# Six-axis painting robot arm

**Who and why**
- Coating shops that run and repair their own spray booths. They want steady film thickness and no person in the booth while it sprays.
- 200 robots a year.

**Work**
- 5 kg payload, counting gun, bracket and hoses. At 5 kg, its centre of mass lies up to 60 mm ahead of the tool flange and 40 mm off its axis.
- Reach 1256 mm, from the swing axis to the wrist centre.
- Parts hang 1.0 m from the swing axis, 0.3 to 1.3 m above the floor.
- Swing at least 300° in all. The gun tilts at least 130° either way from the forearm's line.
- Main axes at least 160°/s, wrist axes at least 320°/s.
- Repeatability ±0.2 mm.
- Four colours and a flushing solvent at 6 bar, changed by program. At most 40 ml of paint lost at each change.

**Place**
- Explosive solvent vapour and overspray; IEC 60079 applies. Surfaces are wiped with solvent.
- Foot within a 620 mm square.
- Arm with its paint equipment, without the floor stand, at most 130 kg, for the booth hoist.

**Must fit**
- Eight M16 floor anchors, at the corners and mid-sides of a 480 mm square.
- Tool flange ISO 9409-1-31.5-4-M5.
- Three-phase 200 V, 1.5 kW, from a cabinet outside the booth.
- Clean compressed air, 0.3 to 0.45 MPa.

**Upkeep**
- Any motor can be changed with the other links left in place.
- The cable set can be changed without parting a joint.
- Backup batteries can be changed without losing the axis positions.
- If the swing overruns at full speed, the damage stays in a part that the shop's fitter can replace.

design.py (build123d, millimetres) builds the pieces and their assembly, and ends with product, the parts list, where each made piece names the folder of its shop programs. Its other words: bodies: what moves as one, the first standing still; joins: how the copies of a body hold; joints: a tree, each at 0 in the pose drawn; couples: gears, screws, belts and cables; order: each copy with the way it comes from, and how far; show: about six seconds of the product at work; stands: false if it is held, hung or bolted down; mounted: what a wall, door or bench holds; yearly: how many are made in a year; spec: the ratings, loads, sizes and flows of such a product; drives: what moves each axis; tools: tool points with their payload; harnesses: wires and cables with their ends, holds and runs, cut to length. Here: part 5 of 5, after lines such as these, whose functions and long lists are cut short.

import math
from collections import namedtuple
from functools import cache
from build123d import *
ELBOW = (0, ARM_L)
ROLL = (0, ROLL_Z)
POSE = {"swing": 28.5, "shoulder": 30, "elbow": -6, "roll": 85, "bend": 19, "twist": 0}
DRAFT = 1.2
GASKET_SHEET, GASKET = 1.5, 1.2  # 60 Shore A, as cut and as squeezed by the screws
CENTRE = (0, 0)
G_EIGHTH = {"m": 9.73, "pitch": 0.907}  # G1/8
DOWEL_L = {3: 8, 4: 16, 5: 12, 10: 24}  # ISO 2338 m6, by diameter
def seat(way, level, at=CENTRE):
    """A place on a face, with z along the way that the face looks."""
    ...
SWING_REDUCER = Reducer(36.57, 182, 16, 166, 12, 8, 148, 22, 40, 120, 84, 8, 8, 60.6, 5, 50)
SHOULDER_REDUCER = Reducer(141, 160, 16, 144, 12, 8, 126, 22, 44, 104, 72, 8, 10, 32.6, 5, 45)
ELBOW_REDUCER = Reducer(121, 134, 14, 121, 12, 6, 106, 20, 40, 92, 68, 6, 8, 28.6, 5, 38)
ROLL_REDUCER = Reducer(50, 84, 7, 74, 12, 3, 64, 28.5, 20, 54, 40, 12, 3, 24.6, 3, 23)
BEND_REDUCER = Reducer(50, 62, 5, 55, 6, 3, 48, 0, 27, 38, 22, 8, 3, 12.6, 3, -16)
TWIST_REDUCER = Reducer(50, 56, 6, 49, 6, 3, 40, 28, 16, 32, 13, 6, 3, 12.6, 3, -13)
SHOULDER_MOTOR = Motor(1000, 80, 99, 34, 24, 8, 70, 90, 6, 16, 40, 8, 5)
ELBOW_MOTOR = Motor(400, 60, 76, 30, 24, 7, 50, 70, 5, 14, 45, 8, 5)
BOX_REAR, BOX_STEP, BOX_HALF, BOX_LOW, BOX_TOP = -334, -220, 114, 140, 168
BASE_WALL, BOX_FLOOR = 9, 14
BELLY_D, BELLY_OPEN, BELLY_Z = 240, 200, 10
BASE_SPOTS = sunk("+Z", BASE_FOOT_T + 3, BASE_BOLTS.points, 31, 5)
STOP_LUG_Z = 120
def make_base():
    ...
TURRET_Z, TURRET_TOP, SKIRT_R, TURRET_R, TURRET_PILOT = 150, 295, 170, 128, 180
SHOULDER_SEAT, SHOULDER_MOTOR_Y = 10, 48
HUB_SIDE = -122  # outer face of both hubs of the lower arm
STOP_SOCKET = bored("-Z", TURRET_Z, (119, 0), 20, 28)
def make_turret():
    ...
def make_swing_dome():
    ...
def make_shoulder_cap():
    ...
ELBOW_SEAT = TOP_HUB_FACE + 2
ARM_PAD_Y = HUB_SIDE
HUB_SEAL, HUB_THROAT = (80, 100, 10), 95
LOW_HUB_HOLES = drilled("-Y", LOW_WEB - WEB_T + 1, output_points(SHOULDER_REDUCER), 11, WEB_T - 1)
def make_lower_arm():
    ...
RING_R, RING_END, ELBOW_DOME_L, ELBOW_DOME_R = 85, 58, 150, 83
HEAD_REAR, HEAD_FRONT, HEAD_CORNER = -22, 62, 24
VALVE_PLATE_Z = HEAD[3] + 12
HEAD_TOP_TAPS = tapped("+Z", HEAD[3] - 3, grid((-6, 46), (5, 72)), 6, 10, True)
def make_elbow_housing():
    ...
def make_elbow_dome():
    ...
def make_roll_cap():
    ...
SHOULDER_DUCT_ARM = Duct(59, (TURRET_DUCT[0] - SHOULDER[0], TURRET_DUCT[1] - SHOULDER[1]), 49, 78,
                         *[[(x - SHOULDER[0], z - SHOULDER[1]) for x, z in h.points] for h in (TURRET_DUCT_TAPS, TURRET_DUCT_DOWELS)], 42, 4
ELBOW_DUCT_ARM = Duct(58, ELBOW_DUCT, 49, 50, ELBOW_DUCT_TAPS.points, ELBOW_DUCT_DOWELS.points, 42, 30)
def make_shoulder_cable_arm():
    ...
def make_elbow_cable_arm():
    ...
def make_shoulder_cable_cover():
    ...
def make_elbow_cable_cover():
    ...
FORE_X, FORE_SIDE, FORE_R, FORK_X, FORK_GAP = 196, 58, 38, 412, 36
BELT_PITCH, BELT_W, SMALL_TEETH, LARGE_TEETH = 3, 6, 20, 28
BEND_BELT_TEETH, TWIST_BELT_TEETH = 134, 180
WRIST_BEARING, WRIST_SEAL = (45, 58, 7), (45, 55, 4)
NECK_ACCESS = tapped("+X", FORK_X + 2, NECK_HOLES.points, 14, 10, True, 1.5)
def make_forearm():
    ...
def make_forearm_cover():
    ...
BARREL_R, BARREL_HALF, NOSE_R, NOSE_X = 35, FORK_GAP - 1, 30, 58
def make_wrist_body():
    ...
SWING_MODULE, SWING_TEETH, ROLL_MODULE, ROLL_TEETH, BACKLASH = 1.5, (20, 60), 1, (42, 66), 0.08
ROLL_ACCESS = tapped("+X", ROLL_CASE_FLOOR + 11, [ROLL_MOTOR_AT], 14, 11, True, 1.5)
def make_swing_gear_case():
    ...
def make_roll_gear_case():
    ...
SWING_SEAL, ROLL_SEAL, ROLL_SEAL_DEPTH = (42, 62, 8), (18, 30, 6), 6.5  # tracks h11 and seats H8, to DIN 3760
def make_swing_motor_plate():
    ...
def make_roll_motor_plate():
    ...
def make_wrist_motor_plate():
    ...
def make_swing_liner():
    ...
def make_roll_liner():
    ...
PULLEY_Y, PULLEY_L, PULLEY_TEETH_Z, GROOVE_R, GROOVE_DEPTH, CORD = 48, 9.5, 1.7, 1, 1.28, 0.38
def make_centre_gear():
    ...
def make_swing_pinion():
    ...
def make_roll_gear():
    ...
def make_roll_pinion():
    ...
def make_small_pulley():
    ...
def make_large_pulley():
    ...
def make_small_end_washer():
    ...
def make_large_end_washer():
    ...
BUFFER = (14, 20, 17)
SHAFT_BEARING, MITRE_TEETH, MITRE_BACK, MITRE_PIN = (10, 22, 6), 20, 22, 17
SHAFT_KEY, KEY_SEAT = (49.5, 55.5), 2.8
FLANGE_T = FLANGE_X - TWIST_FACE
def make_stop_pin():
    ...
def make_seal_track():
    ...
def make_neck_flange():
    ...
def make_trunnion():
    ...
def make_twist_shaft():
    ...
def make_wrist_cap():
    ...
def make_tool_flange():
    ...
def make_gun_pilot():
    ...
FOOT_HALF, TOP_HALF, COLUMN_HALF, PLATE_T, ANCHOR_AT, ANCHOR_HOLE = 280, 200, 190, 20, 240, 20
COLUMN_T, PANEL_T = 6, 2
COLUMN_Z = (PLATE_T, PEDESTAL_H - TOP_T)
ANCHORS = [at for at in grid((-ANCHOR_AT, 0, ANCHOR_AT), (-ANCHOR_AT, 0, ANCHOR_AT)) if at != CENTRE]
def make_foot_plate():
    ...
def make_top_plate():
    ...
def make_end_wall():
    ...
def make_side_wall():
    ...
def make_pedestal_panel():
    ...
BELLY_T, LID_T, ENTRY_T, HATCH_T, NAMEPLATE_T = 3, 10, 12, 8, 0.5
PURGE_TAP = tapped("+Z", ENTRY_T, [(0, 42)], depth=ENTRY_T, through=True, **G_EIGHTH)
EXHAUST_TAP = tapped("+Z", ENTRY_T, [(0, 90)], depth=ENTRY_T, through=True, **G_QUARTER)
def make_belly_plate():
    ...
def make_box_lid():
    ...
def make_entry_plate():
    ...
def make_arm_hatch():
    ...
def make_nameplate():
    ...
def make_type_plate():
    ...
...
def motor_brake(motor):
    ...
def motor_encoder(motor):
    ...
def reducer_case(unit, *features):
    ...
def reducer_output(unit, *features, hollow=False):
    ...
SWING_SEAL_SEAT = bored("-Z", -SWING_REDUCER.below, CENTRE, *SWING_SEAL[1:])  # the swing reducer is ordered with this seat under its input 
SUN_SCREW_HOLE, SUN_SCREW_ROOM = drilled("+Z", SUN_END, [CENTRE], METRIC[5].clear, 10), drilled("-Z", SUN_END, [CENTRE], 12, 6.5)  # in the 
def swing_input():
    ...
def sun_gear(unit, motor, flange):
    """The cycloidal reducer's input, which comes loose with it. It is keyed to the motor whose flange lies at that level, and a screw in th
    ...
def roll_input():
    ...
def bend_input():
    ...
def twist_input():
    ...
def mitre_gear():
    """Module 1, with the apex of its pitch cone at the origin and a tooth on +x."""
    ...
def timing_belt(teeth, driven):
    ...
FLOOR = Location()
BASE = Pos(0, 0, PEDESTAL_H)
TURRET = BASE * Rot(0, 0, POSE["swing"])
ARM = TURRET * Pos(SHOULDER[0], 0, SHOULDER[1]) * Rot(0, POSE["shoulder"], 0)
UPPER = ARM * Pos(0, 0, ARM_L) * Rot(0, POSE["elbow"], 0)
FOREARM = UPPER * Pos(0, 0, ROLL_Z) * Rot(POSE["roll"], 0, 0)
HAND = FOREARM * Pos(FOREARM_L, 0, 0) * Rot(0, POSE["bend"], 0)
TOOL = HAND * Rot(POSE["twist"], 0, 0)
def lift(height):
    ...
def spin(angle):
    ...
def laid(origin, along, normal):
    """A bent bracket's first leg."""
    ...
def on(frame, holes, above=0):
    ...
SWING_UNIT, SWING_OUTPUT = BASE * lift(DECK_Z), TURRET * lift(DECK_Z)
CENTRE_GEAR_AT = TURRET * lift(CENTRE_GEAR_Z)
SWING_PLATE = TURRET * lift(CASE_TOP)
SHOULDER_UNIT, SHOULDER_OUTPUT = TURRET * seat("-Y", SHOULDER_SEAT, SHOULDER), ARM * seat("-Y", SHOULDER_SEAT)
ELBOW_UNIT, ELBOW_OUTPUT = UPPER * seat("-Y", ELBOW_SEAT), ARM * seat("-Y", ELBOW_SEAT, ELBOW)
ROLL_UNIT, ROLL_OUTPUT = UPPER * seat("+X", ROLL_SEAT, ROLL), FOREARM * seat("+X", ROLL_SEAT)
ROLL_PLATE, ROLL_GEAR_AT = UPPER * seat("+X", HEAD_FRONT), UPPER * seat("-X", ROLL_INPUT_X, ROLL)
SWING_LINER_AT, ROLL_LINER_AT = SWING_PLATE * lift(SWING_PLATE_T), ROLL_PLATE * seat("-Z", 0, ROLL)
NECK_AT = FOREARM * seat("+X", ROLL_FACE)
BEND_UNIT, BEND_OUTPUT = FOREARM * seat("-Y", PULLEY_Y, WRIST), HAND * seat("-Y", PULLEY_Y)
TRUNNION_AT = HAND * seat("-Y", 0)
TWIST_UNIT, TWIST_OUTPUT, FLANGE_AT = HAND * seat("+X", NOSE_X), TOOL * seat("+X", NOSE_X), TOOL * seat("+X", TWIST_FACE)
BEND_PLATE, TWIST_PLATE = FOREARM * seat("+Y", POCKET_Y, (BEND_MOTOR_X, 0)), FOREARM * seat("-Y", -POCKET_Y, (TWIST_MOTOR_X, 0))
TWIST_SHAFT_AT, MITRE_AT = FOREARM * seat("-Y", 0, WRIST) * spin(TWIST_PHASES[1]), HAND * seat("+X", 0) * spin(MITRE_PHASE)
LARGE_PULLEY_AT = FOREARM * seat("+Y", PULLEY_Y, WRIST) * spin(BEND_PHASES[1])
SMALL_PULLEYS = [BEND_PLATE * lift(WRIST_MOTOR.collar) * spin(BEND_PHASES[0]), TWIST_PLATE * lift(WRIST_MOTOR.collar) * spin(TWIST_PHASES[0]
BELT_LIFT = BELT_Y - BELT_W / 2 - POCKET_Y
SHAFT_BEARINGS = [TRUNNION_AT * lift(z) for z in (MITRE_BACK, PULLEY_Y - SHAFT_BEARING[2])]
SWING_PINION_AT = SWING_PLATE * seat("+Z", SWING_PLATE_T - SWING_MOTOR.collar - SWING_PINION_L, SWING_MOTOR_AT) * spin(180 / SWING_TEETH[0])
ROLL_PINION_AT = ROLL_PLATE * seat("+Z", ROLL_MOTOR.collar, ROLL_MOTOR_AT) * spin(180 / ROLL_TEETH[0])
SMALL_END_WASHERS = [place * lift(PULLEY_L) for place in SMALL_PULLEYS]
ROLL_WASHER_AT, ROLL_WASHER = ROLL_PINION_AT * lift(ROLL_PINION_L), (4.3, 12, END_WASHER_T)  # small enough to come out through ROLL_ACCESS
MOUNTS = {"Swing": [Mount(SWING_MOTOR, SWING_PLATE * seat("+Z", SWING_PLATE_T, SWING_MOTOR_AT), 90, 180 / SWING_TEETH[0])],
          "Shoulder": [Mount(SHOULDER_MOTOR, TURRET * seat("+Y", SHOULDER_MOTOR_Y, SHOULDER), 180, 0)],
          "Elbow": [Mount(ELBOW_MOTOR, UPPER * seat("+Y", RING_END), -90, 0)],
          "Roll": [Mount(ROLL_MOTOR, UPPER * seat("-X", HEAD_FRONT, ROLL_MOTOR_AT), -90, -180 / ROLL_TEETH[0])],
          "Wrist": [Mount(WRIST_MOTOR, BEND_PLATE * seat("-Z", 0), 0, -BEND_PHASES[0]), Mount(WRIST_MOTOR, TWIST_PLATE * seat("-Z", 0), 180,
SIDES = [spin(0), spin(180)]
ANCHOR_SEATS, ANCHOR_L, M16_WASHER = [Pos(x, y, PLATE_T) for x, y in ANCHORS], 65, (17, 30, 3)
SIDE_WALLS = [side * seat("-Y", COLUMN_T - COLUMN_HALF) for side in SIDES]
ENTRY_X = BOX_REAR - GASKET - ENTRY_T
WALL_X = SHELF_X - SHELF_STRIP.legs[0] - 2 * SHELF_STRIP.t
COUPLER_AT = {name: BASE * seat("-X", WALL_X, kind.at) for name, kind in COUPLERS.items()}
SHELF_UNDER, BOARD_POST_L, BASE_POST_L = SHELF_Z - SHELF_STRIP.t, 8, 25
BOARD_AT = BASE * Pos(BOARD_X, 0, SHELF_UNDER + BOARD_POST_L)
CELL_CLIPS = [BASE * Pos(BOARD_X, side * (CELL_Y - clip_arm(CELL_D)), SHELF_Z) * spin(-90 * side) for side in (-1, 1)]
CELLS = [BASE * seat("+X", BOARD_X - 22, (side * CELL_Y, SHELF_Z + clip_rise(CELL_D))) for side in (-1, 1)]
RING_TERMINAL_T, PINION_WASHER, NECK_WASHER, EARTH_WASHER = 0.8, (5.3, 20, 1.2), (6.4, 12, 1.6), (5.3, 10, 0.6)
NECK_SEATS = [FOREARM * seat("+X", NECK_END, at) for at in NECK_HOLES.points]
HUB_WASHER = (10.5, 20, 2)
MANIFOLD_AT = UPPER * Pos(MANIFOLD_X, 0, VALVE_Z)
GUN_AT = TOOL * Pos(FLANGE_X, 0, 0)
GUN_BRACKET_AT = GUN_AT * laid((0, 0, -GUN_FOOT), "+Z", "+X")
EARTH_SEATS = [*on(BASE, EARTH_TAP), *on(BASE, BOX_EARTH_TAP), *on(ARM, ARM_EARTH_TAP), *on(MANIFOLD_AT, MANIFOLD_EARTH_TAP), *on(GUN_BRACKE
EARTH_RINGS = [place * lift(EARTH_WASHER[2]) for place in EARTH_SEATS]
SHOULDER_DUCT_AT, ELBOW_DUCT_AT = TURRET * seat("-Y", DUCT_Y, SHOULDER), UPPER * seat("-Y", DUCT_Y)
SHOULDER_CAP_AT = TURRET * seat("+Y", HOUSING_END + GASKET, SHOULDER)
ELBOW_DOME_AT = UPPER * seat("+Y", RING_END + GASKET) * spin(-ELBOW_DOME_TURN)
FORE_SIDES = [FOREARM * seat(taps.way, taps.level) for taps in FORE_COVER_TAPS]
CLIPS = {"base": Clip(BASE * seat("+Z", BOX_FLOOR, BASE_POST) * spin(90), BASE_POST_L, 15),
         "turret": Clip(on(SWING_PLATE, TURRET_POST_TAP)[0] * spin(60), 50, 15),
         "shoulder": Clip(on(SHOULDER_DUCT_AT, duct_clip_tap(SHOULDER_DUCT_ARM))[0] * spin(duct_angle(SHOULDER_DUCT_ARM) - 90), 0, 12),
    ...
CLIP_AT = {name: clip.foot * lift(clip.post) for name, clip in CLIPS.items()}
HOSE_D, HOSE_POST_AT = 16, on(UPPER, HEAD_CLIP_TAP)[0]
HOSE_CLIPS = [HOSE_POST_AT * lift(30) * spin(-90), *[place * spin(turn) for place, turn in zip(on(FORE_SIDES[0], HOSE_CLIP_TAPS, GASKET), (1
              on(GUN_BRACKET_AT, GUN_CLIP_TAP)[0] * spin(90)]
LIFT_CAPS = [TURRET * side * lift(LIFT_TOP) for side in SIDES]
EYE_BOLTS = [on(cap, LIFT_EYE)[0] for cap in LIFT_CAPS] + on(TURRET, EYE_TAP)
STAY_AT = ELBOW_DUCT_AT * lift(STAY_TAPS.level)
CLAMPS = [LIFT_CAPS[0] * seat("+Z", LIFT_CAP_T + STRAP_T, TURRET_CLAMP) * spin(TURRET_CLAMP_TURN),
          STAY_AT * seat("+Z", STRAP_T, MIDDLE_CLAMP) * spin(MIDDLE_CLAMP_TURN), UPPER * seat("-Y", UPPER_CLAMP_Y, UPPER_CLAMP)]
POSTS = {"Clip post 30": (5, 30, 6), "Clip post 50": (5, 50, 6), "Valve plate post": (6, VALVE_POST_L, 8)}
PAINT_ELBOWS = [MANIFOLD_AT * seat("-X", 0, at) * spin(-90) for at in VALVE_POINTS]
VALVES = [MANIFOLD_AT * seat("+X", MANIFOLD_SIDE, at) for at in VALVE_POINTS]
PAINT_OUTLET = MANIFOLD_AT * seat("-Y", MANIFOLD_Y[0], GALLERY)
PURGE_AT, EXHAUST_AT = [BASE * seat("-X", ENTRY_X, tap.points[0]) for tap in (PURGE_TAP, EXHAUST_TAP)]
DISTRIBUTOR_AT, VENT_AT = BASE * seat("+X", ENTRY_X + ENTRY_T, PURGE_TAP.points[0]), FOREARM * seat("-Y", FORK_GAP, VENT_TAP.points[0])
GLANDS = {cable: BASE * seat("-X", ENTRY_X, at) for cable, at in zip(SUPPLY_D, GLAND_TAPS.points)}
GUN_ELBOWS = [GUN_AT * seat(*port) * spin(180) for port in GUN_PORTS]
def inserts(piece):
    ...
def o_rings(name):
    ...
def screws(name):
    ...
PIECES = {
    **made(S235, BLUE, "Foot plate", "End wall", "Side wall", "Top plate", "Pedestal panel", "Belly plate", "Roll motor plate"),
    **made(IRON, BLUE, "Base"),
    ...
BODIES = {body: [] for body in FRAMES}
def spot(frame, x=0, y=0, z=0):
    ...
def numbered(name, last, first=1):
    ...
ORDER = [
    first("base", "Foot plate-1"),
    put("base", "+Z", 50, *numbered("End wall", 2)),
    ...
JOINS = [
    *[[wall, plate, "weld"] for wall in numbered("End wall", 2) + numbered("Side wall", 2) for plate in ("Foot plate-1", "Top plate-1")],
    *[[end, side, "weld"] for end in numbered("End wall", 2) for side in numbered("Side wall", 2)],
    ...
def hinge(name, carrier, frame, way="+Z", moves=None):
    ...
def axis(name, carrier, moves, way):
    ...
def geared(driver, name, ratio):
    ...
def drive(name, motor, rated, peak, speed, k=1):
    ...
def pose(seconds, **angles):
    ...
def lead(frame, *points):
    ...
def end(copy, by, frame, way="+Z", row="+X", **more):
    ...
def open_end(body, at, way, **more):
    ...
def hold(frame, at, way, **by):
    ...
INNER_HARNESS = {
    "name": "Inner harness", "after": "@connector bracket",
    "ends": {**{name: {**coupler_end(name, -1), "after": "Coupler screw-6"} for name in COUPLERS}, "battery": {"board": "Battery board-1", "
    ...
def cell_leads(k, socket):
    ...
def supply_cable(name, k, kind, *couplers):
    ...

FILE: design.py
def purge_hose(name, hose, tap, copy, mouth):
    """The air goes by the inner tubes to the motor rooms and the forearm, and comes back through the links to the exhaust port."""
    z = tap.points[0][1]
    return {"name": name, "ends": {"unit": open_end("base", (-600, 160, z - 70), (0.4, -0.8, 0.4)), "port": end(copy, "fitting", mouth)},
            "runs": [["unit", 320, "port"]], "cables": [{"kind": "black PU hose {}x{}".format(*hose), "d": hose[0], "from": "unit", "to": "port"}]}


EARTH_LEAD = {
    "name": "Earth lead",
    "ends": {"foot": end("Earth washer-1", "ring M5", EARTH_RINGS[0], (-0.9, -0.4, 0), "+Z"), "booth": open_end("base", (-441, -176, 75), (0.5, 0, -0.85))},
    "runs": [{"via": ["foot", 536, *lead(BASE, (-115, -154, 26), (-154, -162, 30), (-198, -176, 31), (-220, -180, 5), (-253, -182, -13), (-278, -170, -4), (-290, -148, 6), (-303, -158, -12),
                                       (-319, -182, -2), (-336, -170, 17), (-346, -146, 14), (-358, -158, -15), (-371, -180, -6), (-381, -152, 24), (-393, -150, -10), (-405, -176, 12)), "booth"], "dressed": True}],
    "wires": [["PE", "foot.1", "booth.1", "4 mm2 flex yellow"]]}

COLOURS = range(1, len(VALVES) + 1)
GUN_LINES = ["paint", "atomising", "fan", "trigger"]
SWING_LOOP = 2300  # free conduit behind the pedestal, which takes the swing
CONDUIT_LOOP, WRIST_LOOP = 1450, 600  # slack for the axes' whole travel; a fitter shortens both to suit one booth's program
# An earth wire goes with the hoses to the manifold, and another to the bare bracket of the gun, so that flowing paint charges neither.
DRESS_PACK = {
    "name": "Paint and air tubes", "after": "Earth washer-5",
    "ends": {"supply": open_end("base", (-560, 120, -340), (-0.9, -0.44, 0.1)),  # it goes on to the booth's wall
             **{f"colour{k}": end(f"Paint elbow-{k}", "fitting", PAINT_ELBOWS[k - 1] * Pos(ELBOW_REACH, 0, ELBOW_AXIS), "+X", "+Y") for k in COLOURS},
             **{f"pilot{k}": end(f"Colour valve-{k}", "fitting", VALVES[k - 1] * lift(VALVE_H)) for k in COLOURS},
             "outlet": end("Paint outlet fitting-1", "fitting", PAINT_OUTLET * lift(FITTING_H)),
             "block earth": end("Earth washer-4", "ring M5", EARTH_RINGS[3], "-Y", "+Z"), "gun earth": end("Earth washer-5", "ring M5", EARTH_RINGS[4], "-X", "+Z"),
             **{line: end(f"Gun elbow-{k + 1}", "fitting", GUN_ELBOWS[k] * Pos(ELBOW_REACH, 0, ELBOW_AXIS), "+X", "+Y") for k, line in enumerate(GUN_LINES)}},
    "holds": {**{f"clamp{k}": hold(CLAMPS[k - 1], (0, 0, CLAMP[2] / 2), "+Y", by=f"Conduit clamp-{k}") for k in (1, 2, 3)},
              "mouth": hold(UPPER, (-58, -180, 262), (0.2, 0.1, 1)), "tie": hold(UPPER, (-80, -16, 215), "+Y", tie="Valve plate-1"),
              **{f"clip{k}": hold(place, (-clip_arm(HOSE_D), 0, clip_rise(HOSE_D)), "+Y", by=f"Hose clip-{k}", after=f"Hose clip screw-{k}") for k, place in enumerate(HOSE_CLIPS, 1)}},
    "runs": [{"via": ["supply", SWING_LOOP, *lead(BASE, (-850, 0, -380), (-1000, -250, -440), (-850, -480, -450), (-600, -450, -380), (-490, -330, -150), (-420, -240, 60), (-340, -200, 210), (-255, -185, 310)), "clamp1",
                      CONDUIT_LOOP, *lead(TURRET, (-90, -220, 360), (40, -380, 290), (190, -490, 230), (350, -490, 260), (440, -390, 380), (420, -270, 540), (350, -205, 680)),
                      "clamp2", 252, "clamp3", 77, "mouth"], "cover": "conduit 40"},
             *[["mouth", 196 + 38 * k, *lead(UPPER, (-40, -150, 325 + 6 * k), (-34, -100 + 16 * k, 345 + 7 * k), (-45, VALVE_YS[k - 1] - 14, 336 + 3 * k)), f"colour{k}"] for k in COLOURS],
             *[["mouth", 262 + 24 * k, *lead(UPPER, (-20, -150, 325 + 4 * k), (40, -90 + 10 * k, 330 + 4 * k), (78, VALVE_YS[k - 1] - 14, 305)), f"pilot{k}"] for k in COLOURS],
             ["mouth", 225, *lead(UPPER, (-58, -152, 292), (-70, -110, 265), (-78, -60, 224)), "tie"],
             ["outlet", 175, *lead(UPPER, (-24, -88, 274), (-58, -84, 240)), "tie"],
             ["mouth", 185, *lead(UPPER, (-46, -160, 305), (-30, -110, 315)), "block earth"],
             {"via": ["tie", 280, *lead(UPPER, (-100, 50, 200), (-80, 130, 135)), "clip1",
                      700, *lead(UPPER, (92, 150, 65), (190, 60, -30), (236, 10, -90), (290, -40, -108), (315, -85, -50), (275, -80, 30)), "clip2"], "cover": "white spiral"},
             {"via": ["clip2", 89, "clip3", WRIST_LOOP, *lead(FOREARM, (430, -80, -60), (550, -70, -165), (660, -85, -150), (650, -85, -50)), "clip4"], "cover": "grey sleeve"},
             ["clip4", 90, "paint"], ["clip4", 55, "trigger"], ["clip4", 55, "gun earth"],
             *[["clip4", length, *lead(TOOL, (112, 32, -8), (124, 14, -30)), line] for line, length in (("atomising", 104), ("fan", 140))]],
    "wires": [["PE", f"supply.{k}", f"{ring}.1", "1.5 mm2 PTFE flex green-yellow", 0] for k, ring in enumerate(("block earth", "gun earth"), 1)],
    "cables": [*[{"kind": f"{'blue' if k == COLOURS[-1] else 'white'} PFA hose 8x6", "d": 8, "from": "supply", "to": f"colour{k}"} for k in COLOURS],
               *[{"kind": "white PU hose 4x2.5", "d": 4, "from": "supply", "to": f"pilot{k}"} for k in COLOURS],
               {"kind": "white PFA hose 6x4", "d": 6, "from": "outlet", "to": "paint"},
               *[{"kind": "blue PU hose 6x4", "d": 6, "from": "supply", "to": line} for line in GUN_LINES[1:]]]}


if __name__ == "__main__":
    end_wall, side_wall, panel = make_end_wall(), make_side_wall(), make_pedestal_panel()
    lifting_bracket, lifting_cap = make_lifting_bracket(), make_lifting_cap()
    forearm_gasket, forearm_cover, wrist_plate = make_forearm_gasket(), make_forearm_cover(), make_wrist_motor_plate()
    small_pulley, end_washer, seal_track = make_small_pulley(), make_small_end_washer(), make_seal_track()
    assembly = Compound(children=[
        *[place * lift(ANCHOR_L - PLATE_T) * stud(16, ANCHOR_L) for place in ANCHOR_SEATS],  # Anchor stud
        *[place * washer(*M16_WASHER) for place in ANCHOR_SEATS],  # Anchor washer
        *[place * lift(M16_WASHER[2]) * nut(16, 24, 14.8) for place in ANCHOR_SEATS],  # Anchor nut
        FLOOR * make_foot_plate(),  # Foot plate-1
        *[side * seat("+X", COLUMN_HALF - COLUMN_T) * end_wall for side in SIDES],  # End wall
        *[place * side_wall for place in SIDE_WALLS],  # Side wall
        lift(COLUMN_Z[1]) * make_top_plate(),  # Top plate-1
        *[place * lift(COLUMN_T) * panel for place in SIDE_WALLS],  # Pedestal panel

        BASE * make_base(),  # Base-1
        *[place * washer(*M16_WASHER) for place in on(BASE, BASE_SPOTS, -BASE_SPOTS.depth)],  # Base washer
        BASE * seat("-Z", BELLY_Z) * make_belly_gasket(),  # Belly gasket-1
        BASE * seat("-Z", BELLY_Z - GASKET) * make_belly_plate(),  # Belly plate-1
        BASE * lift(BOX_TOP) * make_lid_gasket(),  # Lid gasket-1
        BASE * lift(BOX_TOP + GASKET) * make_box_lid(),  # Box lid-1
        BASE * lift(BOX_TOP + GASKET + LID_T) * make_nameplate(),  # Nameplate-1
        BASE * Pos(0, -BOX_HALF, 0) * Rot(90 - DRAFT, 0, 0) * make_type_plate(),  # Type plate-1
        BASE * seat("+X", BOX_REAR - GASKET) * make_entry_gasket(),  # Entry gasket-1
        BASE * seat("+X", ENTRY_X) * make_entry_plate(),  # Entry plate-1
        GLANDS["Power"] * cable_gland("Power"),  # Power gland-1
        GLANDS["Encoder"] * cable_gland("Encoder"),  # Encoder gland-1
        PURGE_AT * tube_fitting(PURGE_HOSE[0]),  # Purge fitting-1
        EXHAUST_AT * exhaust_fitting(),  # Exhaust fitting-1
        DISTRIBUTOR_AT * purge_distributor(),  # Purge distributor-1
        VENT_AT * tube_fitting(PURGE_TUBE[0]),  # Purge tube fitting-1
        BASE * laid((SHELF_X, 0, BOX_FLOOR), "-X", "+Z") * make_connector_bracket(),  # Connector bracket-1
        COUPLER_AT["power"] * coupler(COUPLERS["power"]),  # Power coupler-1
        COUPLER_AT["brake"] * coupler(COUPLERS["brake"]),  # Brake coupler-1
        COUPLER_AT["encoder"] * coupler(COUPLERS["encoder"]),  # Encoder coupler-1
        BASE * seat("+X", WALL_X, PURGE_TAP.points[0]) * grommet(),  # Grommet-1
        CLIPS["base"].foot * clinch_standoff(5, BASE_POST_L),  # Clip standoff-1
        *[BOARD_AT * Pos(*at, -BOARD_POST_L) * clinch_standoff(3, BOARD_POST_L) for at in BOARD_HOLES],  # Board standoff
        *[place * seat("-Z", -SHELF_STRIP.t) * clinch_nut() for place in CELL_CLIPS],  # Clinch nut
        BOARD_AT * make_battery_board(),  # Battery board-1
        *[place * p_clip(CELL_D) for place in CELL_CLIPS],  # Cell clip
        *[place * pin(CELL_D, CELL_L) for place in CELLS],  # Backup cell

        SWING_UNIT * reducer_case(SWING_REDUCER, SWING_SEAL_SEAT),  # Swing reducer case-1
        SWING_UNIT * lift(SWING_SEAL_SEAT.level) * lip_seal(SWING_SEAL),  # Swing seal-1
        SWING_OUTPUT * reducer_output(SWING_REDUCER, hollow=True),  # Swing reducer output-1
        SWING_OUTPUT * swing_input(),  # Swing reducer input-1
        TURRET * make_turret(),  # Turret-1
        TURRET * make_swing_gear_case(),  # Swing gear case-1
        on(TURRET, STOP_SOCKET, -STOP_SOCKET.depth)[0] * make_stop_pin(),  # Stop pin-1
        on(TURRET, STOP_SOCKET, TURRET_Z - STOP_LUG_Z)[0] * washer(*BUFFER),  # Swing buffer-1
        CENTRE_GEAR_AT * make_centre_gear(),  # Centre gear-1
        SWING_PLATE * make_swing_motor_plate(),  # Swing motor plate-1
        SWING_LINER_AT * make_swing_liner(),  # Swing liner-1
        *[m.flange * spin(m.sockets) * motor_stator(m.motor) for m in MOUNTS["Swing"]],  # Swing stator
        *[m.flange * spin(m.key) * motor_rotor(m.motor) for m in MOUNTS["Swing"]],  # Swing rotor
        *[m.flange * spin(m.sockets) * motor_brake(m.motor) for m in MOUNTS["Swing"]],  # Swing brake
        *[m.flange * spin(m.sockets) * motor_encoder(m.motor) for m in MOUNTS["Swing"]],  # Swing encoder
        SWING_PINION_AT * make_swing_pinion(),  # Swing pinion-1
        SWING_PINION_AT * seat("-Z", 0) * washer(*PINION_WASHER),  # Pinion washer-1
        TURRET * lift(TURRET_TOP) * make_swing_dome_gasket(),  # Swing dome gasket-1
        TURRET * lift(TURRET_TOP + GASKET) * make_swing_dome(),  # Swing dome-1
        *[place * laid(LIFT_CORNER, "-Y", "+X") * lifting_bracket for place in LIFT_CAPS],  # Lifting bracket
        *[place * lifting_cap for place in LIFT_CAPS],  # Lifting cap
        *[place * eye_bolt() for place in EYE_BOLTS],  # Eye bolt

        SHOULDER_UNIT * spin(180 / SHOULDER_REDUCER.count) * reducer_case(SHOULDER_REDUCER),  # Shoulder reducer case-1
        SHOULDER_OUTPUT * reducer_output(SHOULDER_REDUCER, SUN_SCREW_ROOM),  # Shoulder reducer output-1
        SHOULDER_UNIT * sun_gear(SHOULDER_REDUCER, SHOULDER_MOTOR, SHOULDER_SEAT - SHOULDER_MOTOR_Y),  # Shoulder reducer input-1
        *[m.flange * spin(m.sockets) * motor_stator(m.motor) for m in MOUNTS["Shoulder"]],  # Shoulder stator
        *[m.flange * spin(m.key) * motor_rotor(m.motor) for m in MOUNTS["Shoulder"]],  # Shoulder rotor
        *[m.flange * spin(m.sockets) * motor_brake(m.motor) for m in MOUNTS["Shoulder"]],  # Shoulder brake
        *[m.flange * spin(m.sockets) * motor_encoder(m.motor) for m in MOUNTS["Shoulder"]],  # Shoulder encoder
        SHOULDER_CAP_AT * lift(-GASKET) * make_shoulder_cap_gasket(),  # Shoulder cap gasket-1
        SHOULDER_CAP_AT * make_shoulder_cap(),  # Shoulder cap-1
        SHOULDER_DUCT_AT * make_shoulder_cable_arm(),  # Shoulder cable arm-1
        SHOULDER_DUCT_AT * lift(SHOULDER_DUCT_ARM.depth) * make_shoulder_cable_gasket(),  # Shoulder cable gasket-1
        SHOULDER_DUCT_AT * lift(SHOULDER_DUCT_ARM.depth + GASKET) * make_shoulder_cable_cover(),  # Shoulder cable cover-1
        ARM * make_lower_arm(),  # Lower arm-1
        *[place * washer(*HUB_WASHER) for place in on(ARM, LOW_HUB_HOLES)],  # Hub washer
        *[ARM * seat("+Y", HUB_SIDE, at) * lip_seal(HUB_SEAL) for at in (CENTRE, ELBOW)],  # Hub seal
        *[place * seat("-Z", 0) * seal_track for place in (SHOULDER_DUCT_AT, ELBOW_DUCT_AT)],  # Seal track
        ARM * seat("-Y", ARM_PAD_Y) * make_hatch_gasket(),  # Hatch gasket-1
        ARM * seat("-Y", ARM_PAD_Y - GASKET) * make_arm_hatch(),  # Arm hatch-1

        UPPER * make_elbow_housing(),  # Elbow housing-1
        ELBOW_UNIT * reducer_case(ELBOW_REDUCER),  # Elbow reducer case-1
        ELBOW_OUTPUT * reducer_output(ELBOW_REDUCER, SUN_SCREW_ROOM),  # Elbow reducer output-1
        ELBOW_UNIT * sun_gear(ELBOW_REDUCER, ELBOW_MOTOR, ELBOW_SEAT - RING_END),  # Elbow reducer input-1
        *[m.flange * spin(m.sockets) * motor_stator(m.motor) for m in MOUNTS["Elbow"]],  # Elbow stator
        *[m.flange * spin(m.key) * motor_rotor(m.motor) for m in MOUNTS["Elbow"]],  # Elbow rotor
        *[m.flange * spin(m.sockets) * motor_brake(m.motor) for m in MOUNTS["Elbow"]],  # Elbow brake
        *[m.flange * spin(m.sockets) * motor_encoder(m.motor) for m in MOUNTS["Elbow"]],  # Elbow encoder
        ELBOW_DOME_AT * lift(-GASKET) * make_elbow_dome_gasket(),  # Elbow dome gasket-1
        ELBOW_DOME_AT * make_elbow_dome(),  # Elbow dome-1
        ELBOW_DUCT_AT * make_elbow_cable_arm(),  # Elbow cable arm-1
        ELBOW_DUCT_AT * lift(ELBOW_DUCT_ARM.depth) * make_elbow_cable_gasket(),  # Elbow cable gasket-1
        ELBOW_DUCT_AT * lift(ELBOW_DUCT_ARM.depth + GASKET) * make_elbow_cable_cover(),  # Elbow cable cover-1

        ROLL_PLATE * make_roll_motor_plate(),  # Roll motor plate-1
        ROLL_LINER_AT * make_roll_liner(),  # Roll liner-1
        *[m.flange * spin(m.sockets) * motor_stator(m.motor) for m in MOUNTS["Roll"]],  # Roll stator
        *[m.flange * spin(m.key) * motor_rotor(m.motor) for m in MOUNTS["Roll"]],  # Roll rotor
        *[m.flange * spin(m.sockets) * motor_brake(m.motor) for m in MOUNTS["Roll"]],  # Roll brake
        *[m.flange * spin(m.sockets) * motor_encoder(m.motor) for m in MOUNTS["Roll"]],  # Roll encoder
        ROLL_PINION_AT * make_roll_pinion(),  # Roll pinion-1
        ROLL_GEAR_AT * make_roll_gear(),  # Roll gear-1
        UPPER * make_roll_gear_case(),  # Roll gear case-1
        ROLL_UNIT * reducer_case(ROLL_REDUCER),  # Roll reducer case-1
        ROLL_OUTPUT * reducer_output(ROLL_REDUCER, hollow=True),  # Roll reducer output-1
        ROLL_UNIT * roll_input(),  # Roll reducer input-1
        UPPER * seat("+X", HEAD_REAR - GASKET) * make_roll_cap_gasket(),  # Roll cap gasket-1
        UPPER * seat("-X", HEAD_REAR - GASKET, ROLL) * spin(180) * make_roll_cap(),  # Roll cap-1
        NECK_AT * make_neck_flange(),  # Neck flange-1
        NECK_AT * seat("-Z", ROLL_SEAL_DEPTH) * lip_seal(ROLL_SEAL),  # Roll seal-1
        FOREARM * make_forearm(),  # Forearm-1
        *[place * washer(*NECK_WASHER) for place in NECK_SEATS],  # Neck washer
        *[place * taper_plug(NECK_ACCESS.d, 10, 7) for place in on(FOREARM, NECK_ACCESS, FORK_X - NECK_ACCESS.level) + on(UPPER, ROLL_ACCESS)],  # Access plug
        *[place * forearm_gasket for place in FORE_SIDES],  # Forearm gasket
        *[place * lift(GASKET) * forearm_cover for place in FORE_SIDES],  # Forearm cover

        *[place * wrist_plate for place in (BEND_PLATE, TWIST_PLATE)],  # Wrist motor plate
        *[m.flange * spin(m.sockets) * motor_stator(m.motor) for m in MOUNTS["Wrist"]],  # Wrist stator
        *[m.flange * spin(m.key) * motor_rotor(m.motor) for m in MOUNTS["Wrist"]],  # Wrist rotor

        *[m.flange * spin(m.sockets) * motor_brake(m.motor) for m in MOUNTS["Wrist"]],  # Wrist brake
        *[m.flange * spin(m.sockets) * motor_encoder(m.motor) for m in MOUNTS["Wrist"]],  # Wrist encoder
        *[place * small_pulley for place in SMALL_PULLEYS],  # Small pulley
        LARGE_PULLEY_AT * make_large_pulley(),  # Large pulley-1
        *[place * end_washer for place in SMALL_END_WASHERS],  # Small end washer
        LARGE_PULLEY_AT * lift(PULLEY_L) * make_large_end_washer(),  # Large end washer-1
        ROLL_WASHER_AT * washer(*ROLL_WASHER),  # Roll washer-1
        BEND_PLATE * lift(BELT_LIFT) * timing_belt(BEND_BELT_TEETH, LARGE_TEETH),  # Bend belt-1
        TWIST_PLATE * lift(BELT_LIFT) * timing_belt(TWIST_BELT_TEETH, SMALL_TEETH),  # Twist belt-1
        BEND_UNIT * reducer_case(BEND_REDUCER),  # Bend reducer case-1
        BEND_OUTPUT * reducer_output(BEND_REDUCER),  # Bend reducer output-1
        LARGE_PULLEY_AT * seat("-Z", 0) * bend_input(),  # Bend reducer input-1
        HAND * make_wrist_body(),  # Wrist body-1
        TRUNNION_AT * lift(FORK_GAP) * lip_seal(WRIST_SEAL),  # Wrist seal-1
        TRUNNION_AT * lift(FORK_GAP + WRIST_SEAL[2]) * bearing_ring(WRIST_BEARING, True),  # Wrist bearing outer ring-1
        TRUNNION_AT * lift(FORK_GAP + WRIST_SEAL[2]) * bearing_ring(WRIST_BEARING, False),  # Wrist bearing inner ring-1
        TRUNNION_AT * make_trunnion(),  # Trunnion-1
        *[place * bearing_ring(SHAFT_BEARING, True) for place in SHAFT_BEARINGS],  # Shaft bearing outer ring
        *[place * bearing_ring(SHAFT_BEARING, False) for place in SHAFT_BEARINGS],  # Shaft bearing inner ring
        TWIST_SHAFT_AT * make_twist_shaft(),  # Twist shaft-1
        TWIST_SHAFT_AT * seat("+X", KEY_SEAT, (0, sum(SHAFT_KEY) / 2)) * spin(90) * parallel_key(2, 8),  # Shaft key-1
        *[place * mitre_gear() for place in (TWIST_SHAFT_AT, MITRE_AT)],  # Mitre gear
        *[place * seat("+X", -8, (0, MITRE_PIN)) * pin(2, 16) for place in (TWIST_SHAFT_AT, MITRE_AT)],  # Spring pin
        TWIST_UNIT * reducer_case(TWIST_REDUCER),  # Twist reducer case-1
        TWIST_OUTPUT * reducer_output(TWIST_REDUCER),  # Twist reducer output-1
        MITRE_AT * lift(NOSE_X) * twist_input(),  # Twist reducer input-1
        TWIST_UNIT * lift(TWIST_REDUCER.thick) * make_wrist_cap(),  # Wrist cap-1
        FLANGE_AT * make_tool_flange(),  # Tool flange-1

        *[place * pin(4, DOWEL_L[4]) for place in inserts("Dowel 4")],  # Dowel 4
        *[place * pin(5, DOWEL_L[5]) for place in inserts("Dowel 5")],  # Dowel 5
        *[place * pin(10, DOWEL_L[10]) for place in inserts("Dowel 10")],  # Dowel 10
        *[place * diamond_pin(3) for place in inserts("Diamond pin 3")],  # Diamond pin 3
        *[place * diamond_pin(4) for place in inserts("Diamond pin 4")],  # Diamond pin 4
        *[place * diamond_pin(5) for place in inserts("Diamond pin 5")],  # Diamond pin 5
        *[place * diamond_pin(10) for place in inserts("Diamond pin 10")],  # Diamond pin 10
        *[place * taper_plug(10) for place in inserts("Screw plug")],  # Screw plug
        *[place * post(*POSTS["Clip post 30"]) for place in (CLIPS["forearm"].foot, HOSE_POST_AT)],  # Clip post 30
        *[CLIPS[name].foot * post(*POSTS["Clip post 50"]) for name in ("turret", "head")],  # Clip post 50
        *[CLIP_AT[name] * p_clip(15) for name, clip in CLIPS.items() if clip.d == 15],  # Harness clip 15
        *[CLIP_AT[name] * p_clip(12) for name, clip in CLIPS.items() if clip.d == 12],  # Harness clip 12
        CLIP_AT["forearm"] * p_clip(8),  # Harness clip 8-1
        *[place * washer(*EARTH_WASHER) for place in EARTH_SEATS],  # Earth washer

        *[place * ring for place, ring in o_rings("Base O-ring")],  # Base O-ring
        *[place * ring for place, ring in o_rings("Turret O-ring")],  # Turret O-ring
        *[place * ring for place, ring in o_rings("Shoulder O-ring")],  # Shoulder O-ring
        *[place * ring for place, ring in o_rings("Elbow O-ring")],  # Elbow O-ring
        *[place * ring for place, ring in o_rings("Roll O-ring")],  # Roll O-ring
        *[place * ring for place, ring in o_rings("Bend O-ring")],  # Bend O-ring
        *[place * ring for place, ring in o_rings("Twist O-ring")],  # Twist O-ring
        *[place * ring for place, ring in o_rings("Shoulder cable O-ring")],  # Shoulder cable O-ring
        *[place * ring for place, ring in o_rings("Elbow cable O-ring")],  # Elbow cable O-ring

        LIFT_CAPS[0] * lift(LIFT_CAP_T) * make_conduit_strap(),  # Conduit strap-1
        STAY_AT * make_conduit_stay(),  # Conduit stay-1
        *[place * conduit_clamp() for place in CLAMPS],  # Conduit clamp
        *[place * post(*POSTS["Valve plate post"]) for place in on(UPPER, HEAD_TOP_TAPS)],  # Valve plate post
        UPPER * laid((0, VALVE_PLATE_Y, VALVE_PLATE_Z), "-Y", "+Z") * make_valve_plate(),  # Valve plate-1
        UPPER * laid((STAND_X, 0, VALVE_PLATE_Z + VALVE_PLATE_STRIP.t), "-X", "+Z") * make_valve_stand(),  # Valve stand-1
        MANIFOLD_AT * make_manifold(),  # Manifold-1
        *[place * tube_elbow(8) for place in PAINT_ELBOWS],  # Paint elbow
        *[place * colour_valve() for place in VALVES],  # Colour valve
        PAINT_OUTLET * tube_fitting(6),  # Paint outlet fitting-1
        MANIFOLD_AT * seat("+Y", MANIFOLD_Y[1], GALLERY) * taper_plug(G_EIGHTH["m"]),  # Gallery plug-1
        *[place * p_clip(HOSE_D) for place in HOSE_CLIPS],  # Hose clip
        GUN_BRACKET_AT * make_gun_bracket(),  # Gun bracket-1
        FLANGE_AT * lift(FLANGE_T) * make_gun_pilot(),  # Gun pilot-1
        GUN_AT * spray_gun(),  # Spray gun-1
        *[place * tube_elbow(6) for place in GUN_ELBOWS],  # Gun elbow

        *[place * screw for place, screw in screws("Panel screw")],  # Panel screw
        *[place * screw for place, screw in screws("Base bolt")],  # Base bolt
        *[place * screw for place, screw in screws("Belly screw")],  # Belly screw
        *[place * screw for place, screw in screws("Lid screw")],  # Lid screw
        *[place * screw for place, screw in screws("Entry plate screw")],  # Entry plate screw
        *[place * screw for place, screw in screws("Earth screw")],  # Earth screw
        *[place * screw for place, screw in screws("Bonding screw")],  # Bonding screw
        *[place * screw for place, screw in screws("Connector bracket screw")],  # Connector bracket screw
        *[place * screw for place, screw in screws("Coupler screw")],  # Coupler screw
        *[place * screw for place, screw in screws("Board screw")],  # Board screw
        *[place * screw for place, screw in screws("Cell clip screw")],  # Cell clip screw
        *[place * screw for place, screw in screws("Harness clip screw")],  # Harness clip screw
        *[place * screw for place, screw in screws("Swing reducer screw")],  # Swing reducer screw
        *[place * screw for place, screw in screws("Gear case screw")],  # Gear case screw
        *[place * screw for place, screw in screws("Swing output screw")],  # Swing output screw
        *[place * screw for place, screw in screws("Centre gear screw")],  # Centre gear screw
        *[place * screw for place, screw in screws("Swing plate screw")],  # Swing plate screw
        *[place * screw for place, screw in screws("Liner screw")],  # Liner screw
        *[place * screw for place, screw in screws("Swing motor screw")],  # Swing motor screw
        *[place * screw for place, screw in screws("Pinion screw")],  # Pinion screw
        *[place * screw for place, screw in screws("Swing dome screw")],  # Swing dome screw
        *[place * screw for place, screw in screws("Shoulder reducer screw")],  # Shoulder reducer screw
        *[place * screw for place, screw in screws("Sun gear screw")],  # Sun gear screw
        *[place * screw for place, screw in screws("Shoulder motor screw")],  # Shoulder motor screw
        *[place * screw for place, screw in screws("Shoulder cap screw")],  # Shoulder cap screw
        *[place * screw for place, screw in screws("Shoulder cable arm screw")],  # Shoulder cable arm screw
        *[place * screw for place, screw in screws("Shoulder cable cover screw")],  # Shoulder cable cover screw
        *[place * screw for place, screw in screws("Lifting bracket screw")],  # Lifting bracket screw
        *[place * screw for place, screw in screws("Strap screw")],  # Strap screw
        *[place * screw for place, screw in screws("Shoulder output screw")],  # Shoulder output screw
        *[place * screw for place, screw in screws("Elbow output screw")],  # Elbow output screw
        *[place * screw for place, screw in screws("Hatch screw")],  # Hatch screw
        *[place * screw for place, screw in screws("Elbow reducer screw")],  # Elbow reducer screw
        *[place * screw for place, screw in screws("Elbow motor screw")],  # Elbow motor screw
        *[place * screw for place, screw in screws("Elbow dome screw")],  # Elbow dome screw
        *[place * screw for place, screw in screws("Elbow cable arm screw")],  # Elbow cable arm screw
        *[place * screw for place, screw in screws("Elbow cable cover screw")],  # Elbow cable cover screw
        *[place * screw for place, screw in screws("Roll motor screw")],  # Roll motor screw
        *[place * screw for place, screw in screws("Roll gear screw")],  # Roll gear screw
        *[place * screw for place, screw in screws("Roll reducer screw")],  # Roll reducer screw
        *[place * screw for place, screw in screws("Roll case screw")],  # Roll case screw
        *[place * screw for place, screw in screws("Roll cap screw")],  # Roll cap screw
        *[place * screw for place, screw in screws("Neck screw")],  # Neck screw
        *[place * screw for place, screw in screws("Roll output screw")],  # Roll output screw
        *[place * screw for place, screw in screws("Bend motor screw")],  # Bend motor screw
        *[place * screw for place, screw in screws("Twist motor screw")],  # Twist motor screw
        *[place * screw for place, screw in screws("Tension screw")],  # Tension screw
        *[place * screw for place, screw in screws("Shaft end screw")],  # Shaft end screw
        *[place * screw for place, screw in screws("Bend reducer screw")],  # Bend reducer screw
        *[place * screw for place, screw in screws("Forearm cover screw")],  # Forearm cover screw
        *[place * screw for place, screw in screws("Bend output screw")],  # Bend output screw
        *[place * screw for place, screw in screws("Trunnion screw")],  # Trunnion screw
        *[place * screw for place, screw in screws("Wrist cap screw")],  # Wrist cap screw
        *[place * screw for place, screw in screws("Flange screw")],  # Flange screw
        *[place * screw for place, screw in screws("Hose clip screw")],  # Hose clip screw
        *[place * screw for place, screw in screws("Stay screw")],  # Stay screw
        *[place * screw for place, screw in screws("Pad screw")],  # Pad screw
        *[place * screw for place, screw in screws("Gun bracket screw")],  # Gun bracket screw
        *[place * screw for place, screw in screws("Gun screw")],  # Gun screw
        *[place * screw for place, screw in screws("Valve stand screw")],  # Valve stand screw
        *[place * screw for place, screw in screws("Valve plate screw")],  # Valve plate screw
        *[place * screw for place, screw in screws("Manifold screw")],  # Manifold screw
        *[place * screw for place, screw in screws("Conduit clamp screw")],  # Conduit clamp screw
    ])

product = {
    "name": "Six-axis painting robot",
    "yearly": 200,
    "pieces": PIECES,
    "bodies": BODIES,
    "joins": JOINS,
    "joints": [axis("swing", "base", "turret", "+Z"), axis("shoulder", "turret", "lower arm", "+Y"), axis("elbow", "lower arm", "upper arm", "+Y"),
               axis("roll", "upper arm", "forearm", "+X"), axis("bend", "forearm", "wrist", "+Y"), axis("twist", "wrist", "flange", "+X"),
               hinge("swing input", "turret", CENTRE_GEAR_AT), hinge("swing rotor", "turret", SWING_PINION_AT),
               hinge("shoulder rotor", "turret", MOUNTS["Shoulder"][0].flange), hinge("elbow rotor", "upper arm", MOUNTS["Elbow"][0].flange),
               hinge("roll input", "upper arm", ROLL_UNIT), hinge("roll rotor", "upper arm", ROLL_PINION_AT),
               hinge("bend input", "forearm", LARGE_PULLEY_AT), hinge("bend rotor", "forearm", BEND_PLATE),
               hinge("twist input", "wrist", MITRE_AT), hinge("twist shaft", "wrist", TWIST_SHAFT_AT), hinge("twist rotor", "forearm", TWIST_PLATE)],
    "couples": [geared("swing input", "swing", SWING_REDUCER.ratio - 1),  # one turn less, since the motor rides on the output
                {"follows": "swing rotor", "drive": "swing input", "ratio": -SWING_TEETH[1] / SWING_TEETH[0], "between": ["Swing pinion-1", "Centre gear-1"]},
                geared("shoulder rotor", "shoulder", SHOULDER_REDUCER.ratio),
                geared("elbow rotor", "elbow", -ELBOW_REDUCER.ratio),
                geared("roll input", "roll", -ROLL_REDUCER.ratio),
                {"follows": "roll rotor", "drive": "roll input", "ratio": -ROLL_TEETH[1] / ROLL_TEETH[0], "between": ["Roll pinion-1", "Roll gear-1"]},
                geared("bend input", "bend", -BEND_REDUCER.ratio),
                {"follows": "bend rotor", "drive": "bend input", "between": ["Small pulley-1", "Large pulley-1"], "belt": "Bend belt-1"},
                geared("twist input", "twist", -TWIST_REDUCER.ratio),
                {"follows": "twist shaft", "drive": "twist input", "ratio": -1, "between": ["Mitre gear-1", "Mitre gear-2"]},
                {"follows": "twist rotor", "drive": "twist shaft", "between": ["Small pulley-2", "Small pulley-3"], "belt": "Twist belt-1"}],
    "drives": [drive("swing", "Swing", 148, 445, 185), drive("shoulder", "Shoulder", 355, 1000, 185), drive("elbow", "Elbow", 122, 365, 185),
               drive("roll", "Roll", 16, 34, 360), drive("bend", "Wrist", 8.3, 23, 410), {**drive("twist", "Wrist", 3.7, 12, 500, 2), "with": "bend"}],
    "tools": [{"on": "Tool flange-1", "at": spot(GUN_AT), "payload_kg": 5}],
    "order": ORDER,
    "harnesses": [INNER_HARNESS, cell_leads(1, 1), cell_leads(2, 4),
                  supply_cable("Power", 1, "36x0.5 screened robot cable, four cores 1.3", "power", "brake"), supply_cable("Encoder", 2, "30x0.14 screened twisted pair cable", "encoder"),
                  purge_hose("Purge air in", PURGE_HOSE, PURGE_TAP, "Purge fitting-1", PURGE_AT * lift(FITTING_H)),
                  purge_hose("Purge air out", EXHAUST_HOSE, EXHAUST_TAP, "Exhaust fitting-1", EXHAUST_AT * lift(EXHAUST_H)), EARTH_LEAD, DRESS_PACK],
    "show": [pose(1.2, swing=-45, shoulder=15, elbow=-20, roll=70, bend=40),
             pose(1.6, swing=60, bend=-45),
             pose(0.8, shoulder=48, elbow=-25, roll=115, twist=90),
             pose(1.6, swing=-45, bend=45),
             pose(1.2, swing=130, shoulder=-10, elbow=20, roll=20, bend=60, twist=0),
             pose(1.4, **POSE)],
    "stands": False,
    "mounted": ["Foot plate-1", *numbered("Anchor stud", len(ANCHORS))],
    # 110 kg of robot, with an estimated 103 kg of pedestal and 8 kg of paint equipment
    "spec": {"grams": 221000, "volts": 200, "watts": 1500, "mates": [["Tool flange-1", "PCD 31.5"]],
             "flows": [{"of": "paint", "bar": 6, "in": spot(MANIFOLD_AT, GALLERY[0], VALVE_YS[-1] + 6), "out": spot(PAINT_OUTLET, z=FITTING_H - 2), "bore": 1.5}],
             "loads": [{"on": "Conduit clamp-1", "newtons": 200}, {"on": "Conduit clamp-3", "newtons": 200}, {"on": "Spray gun-1", "newtons": 100}]},
}
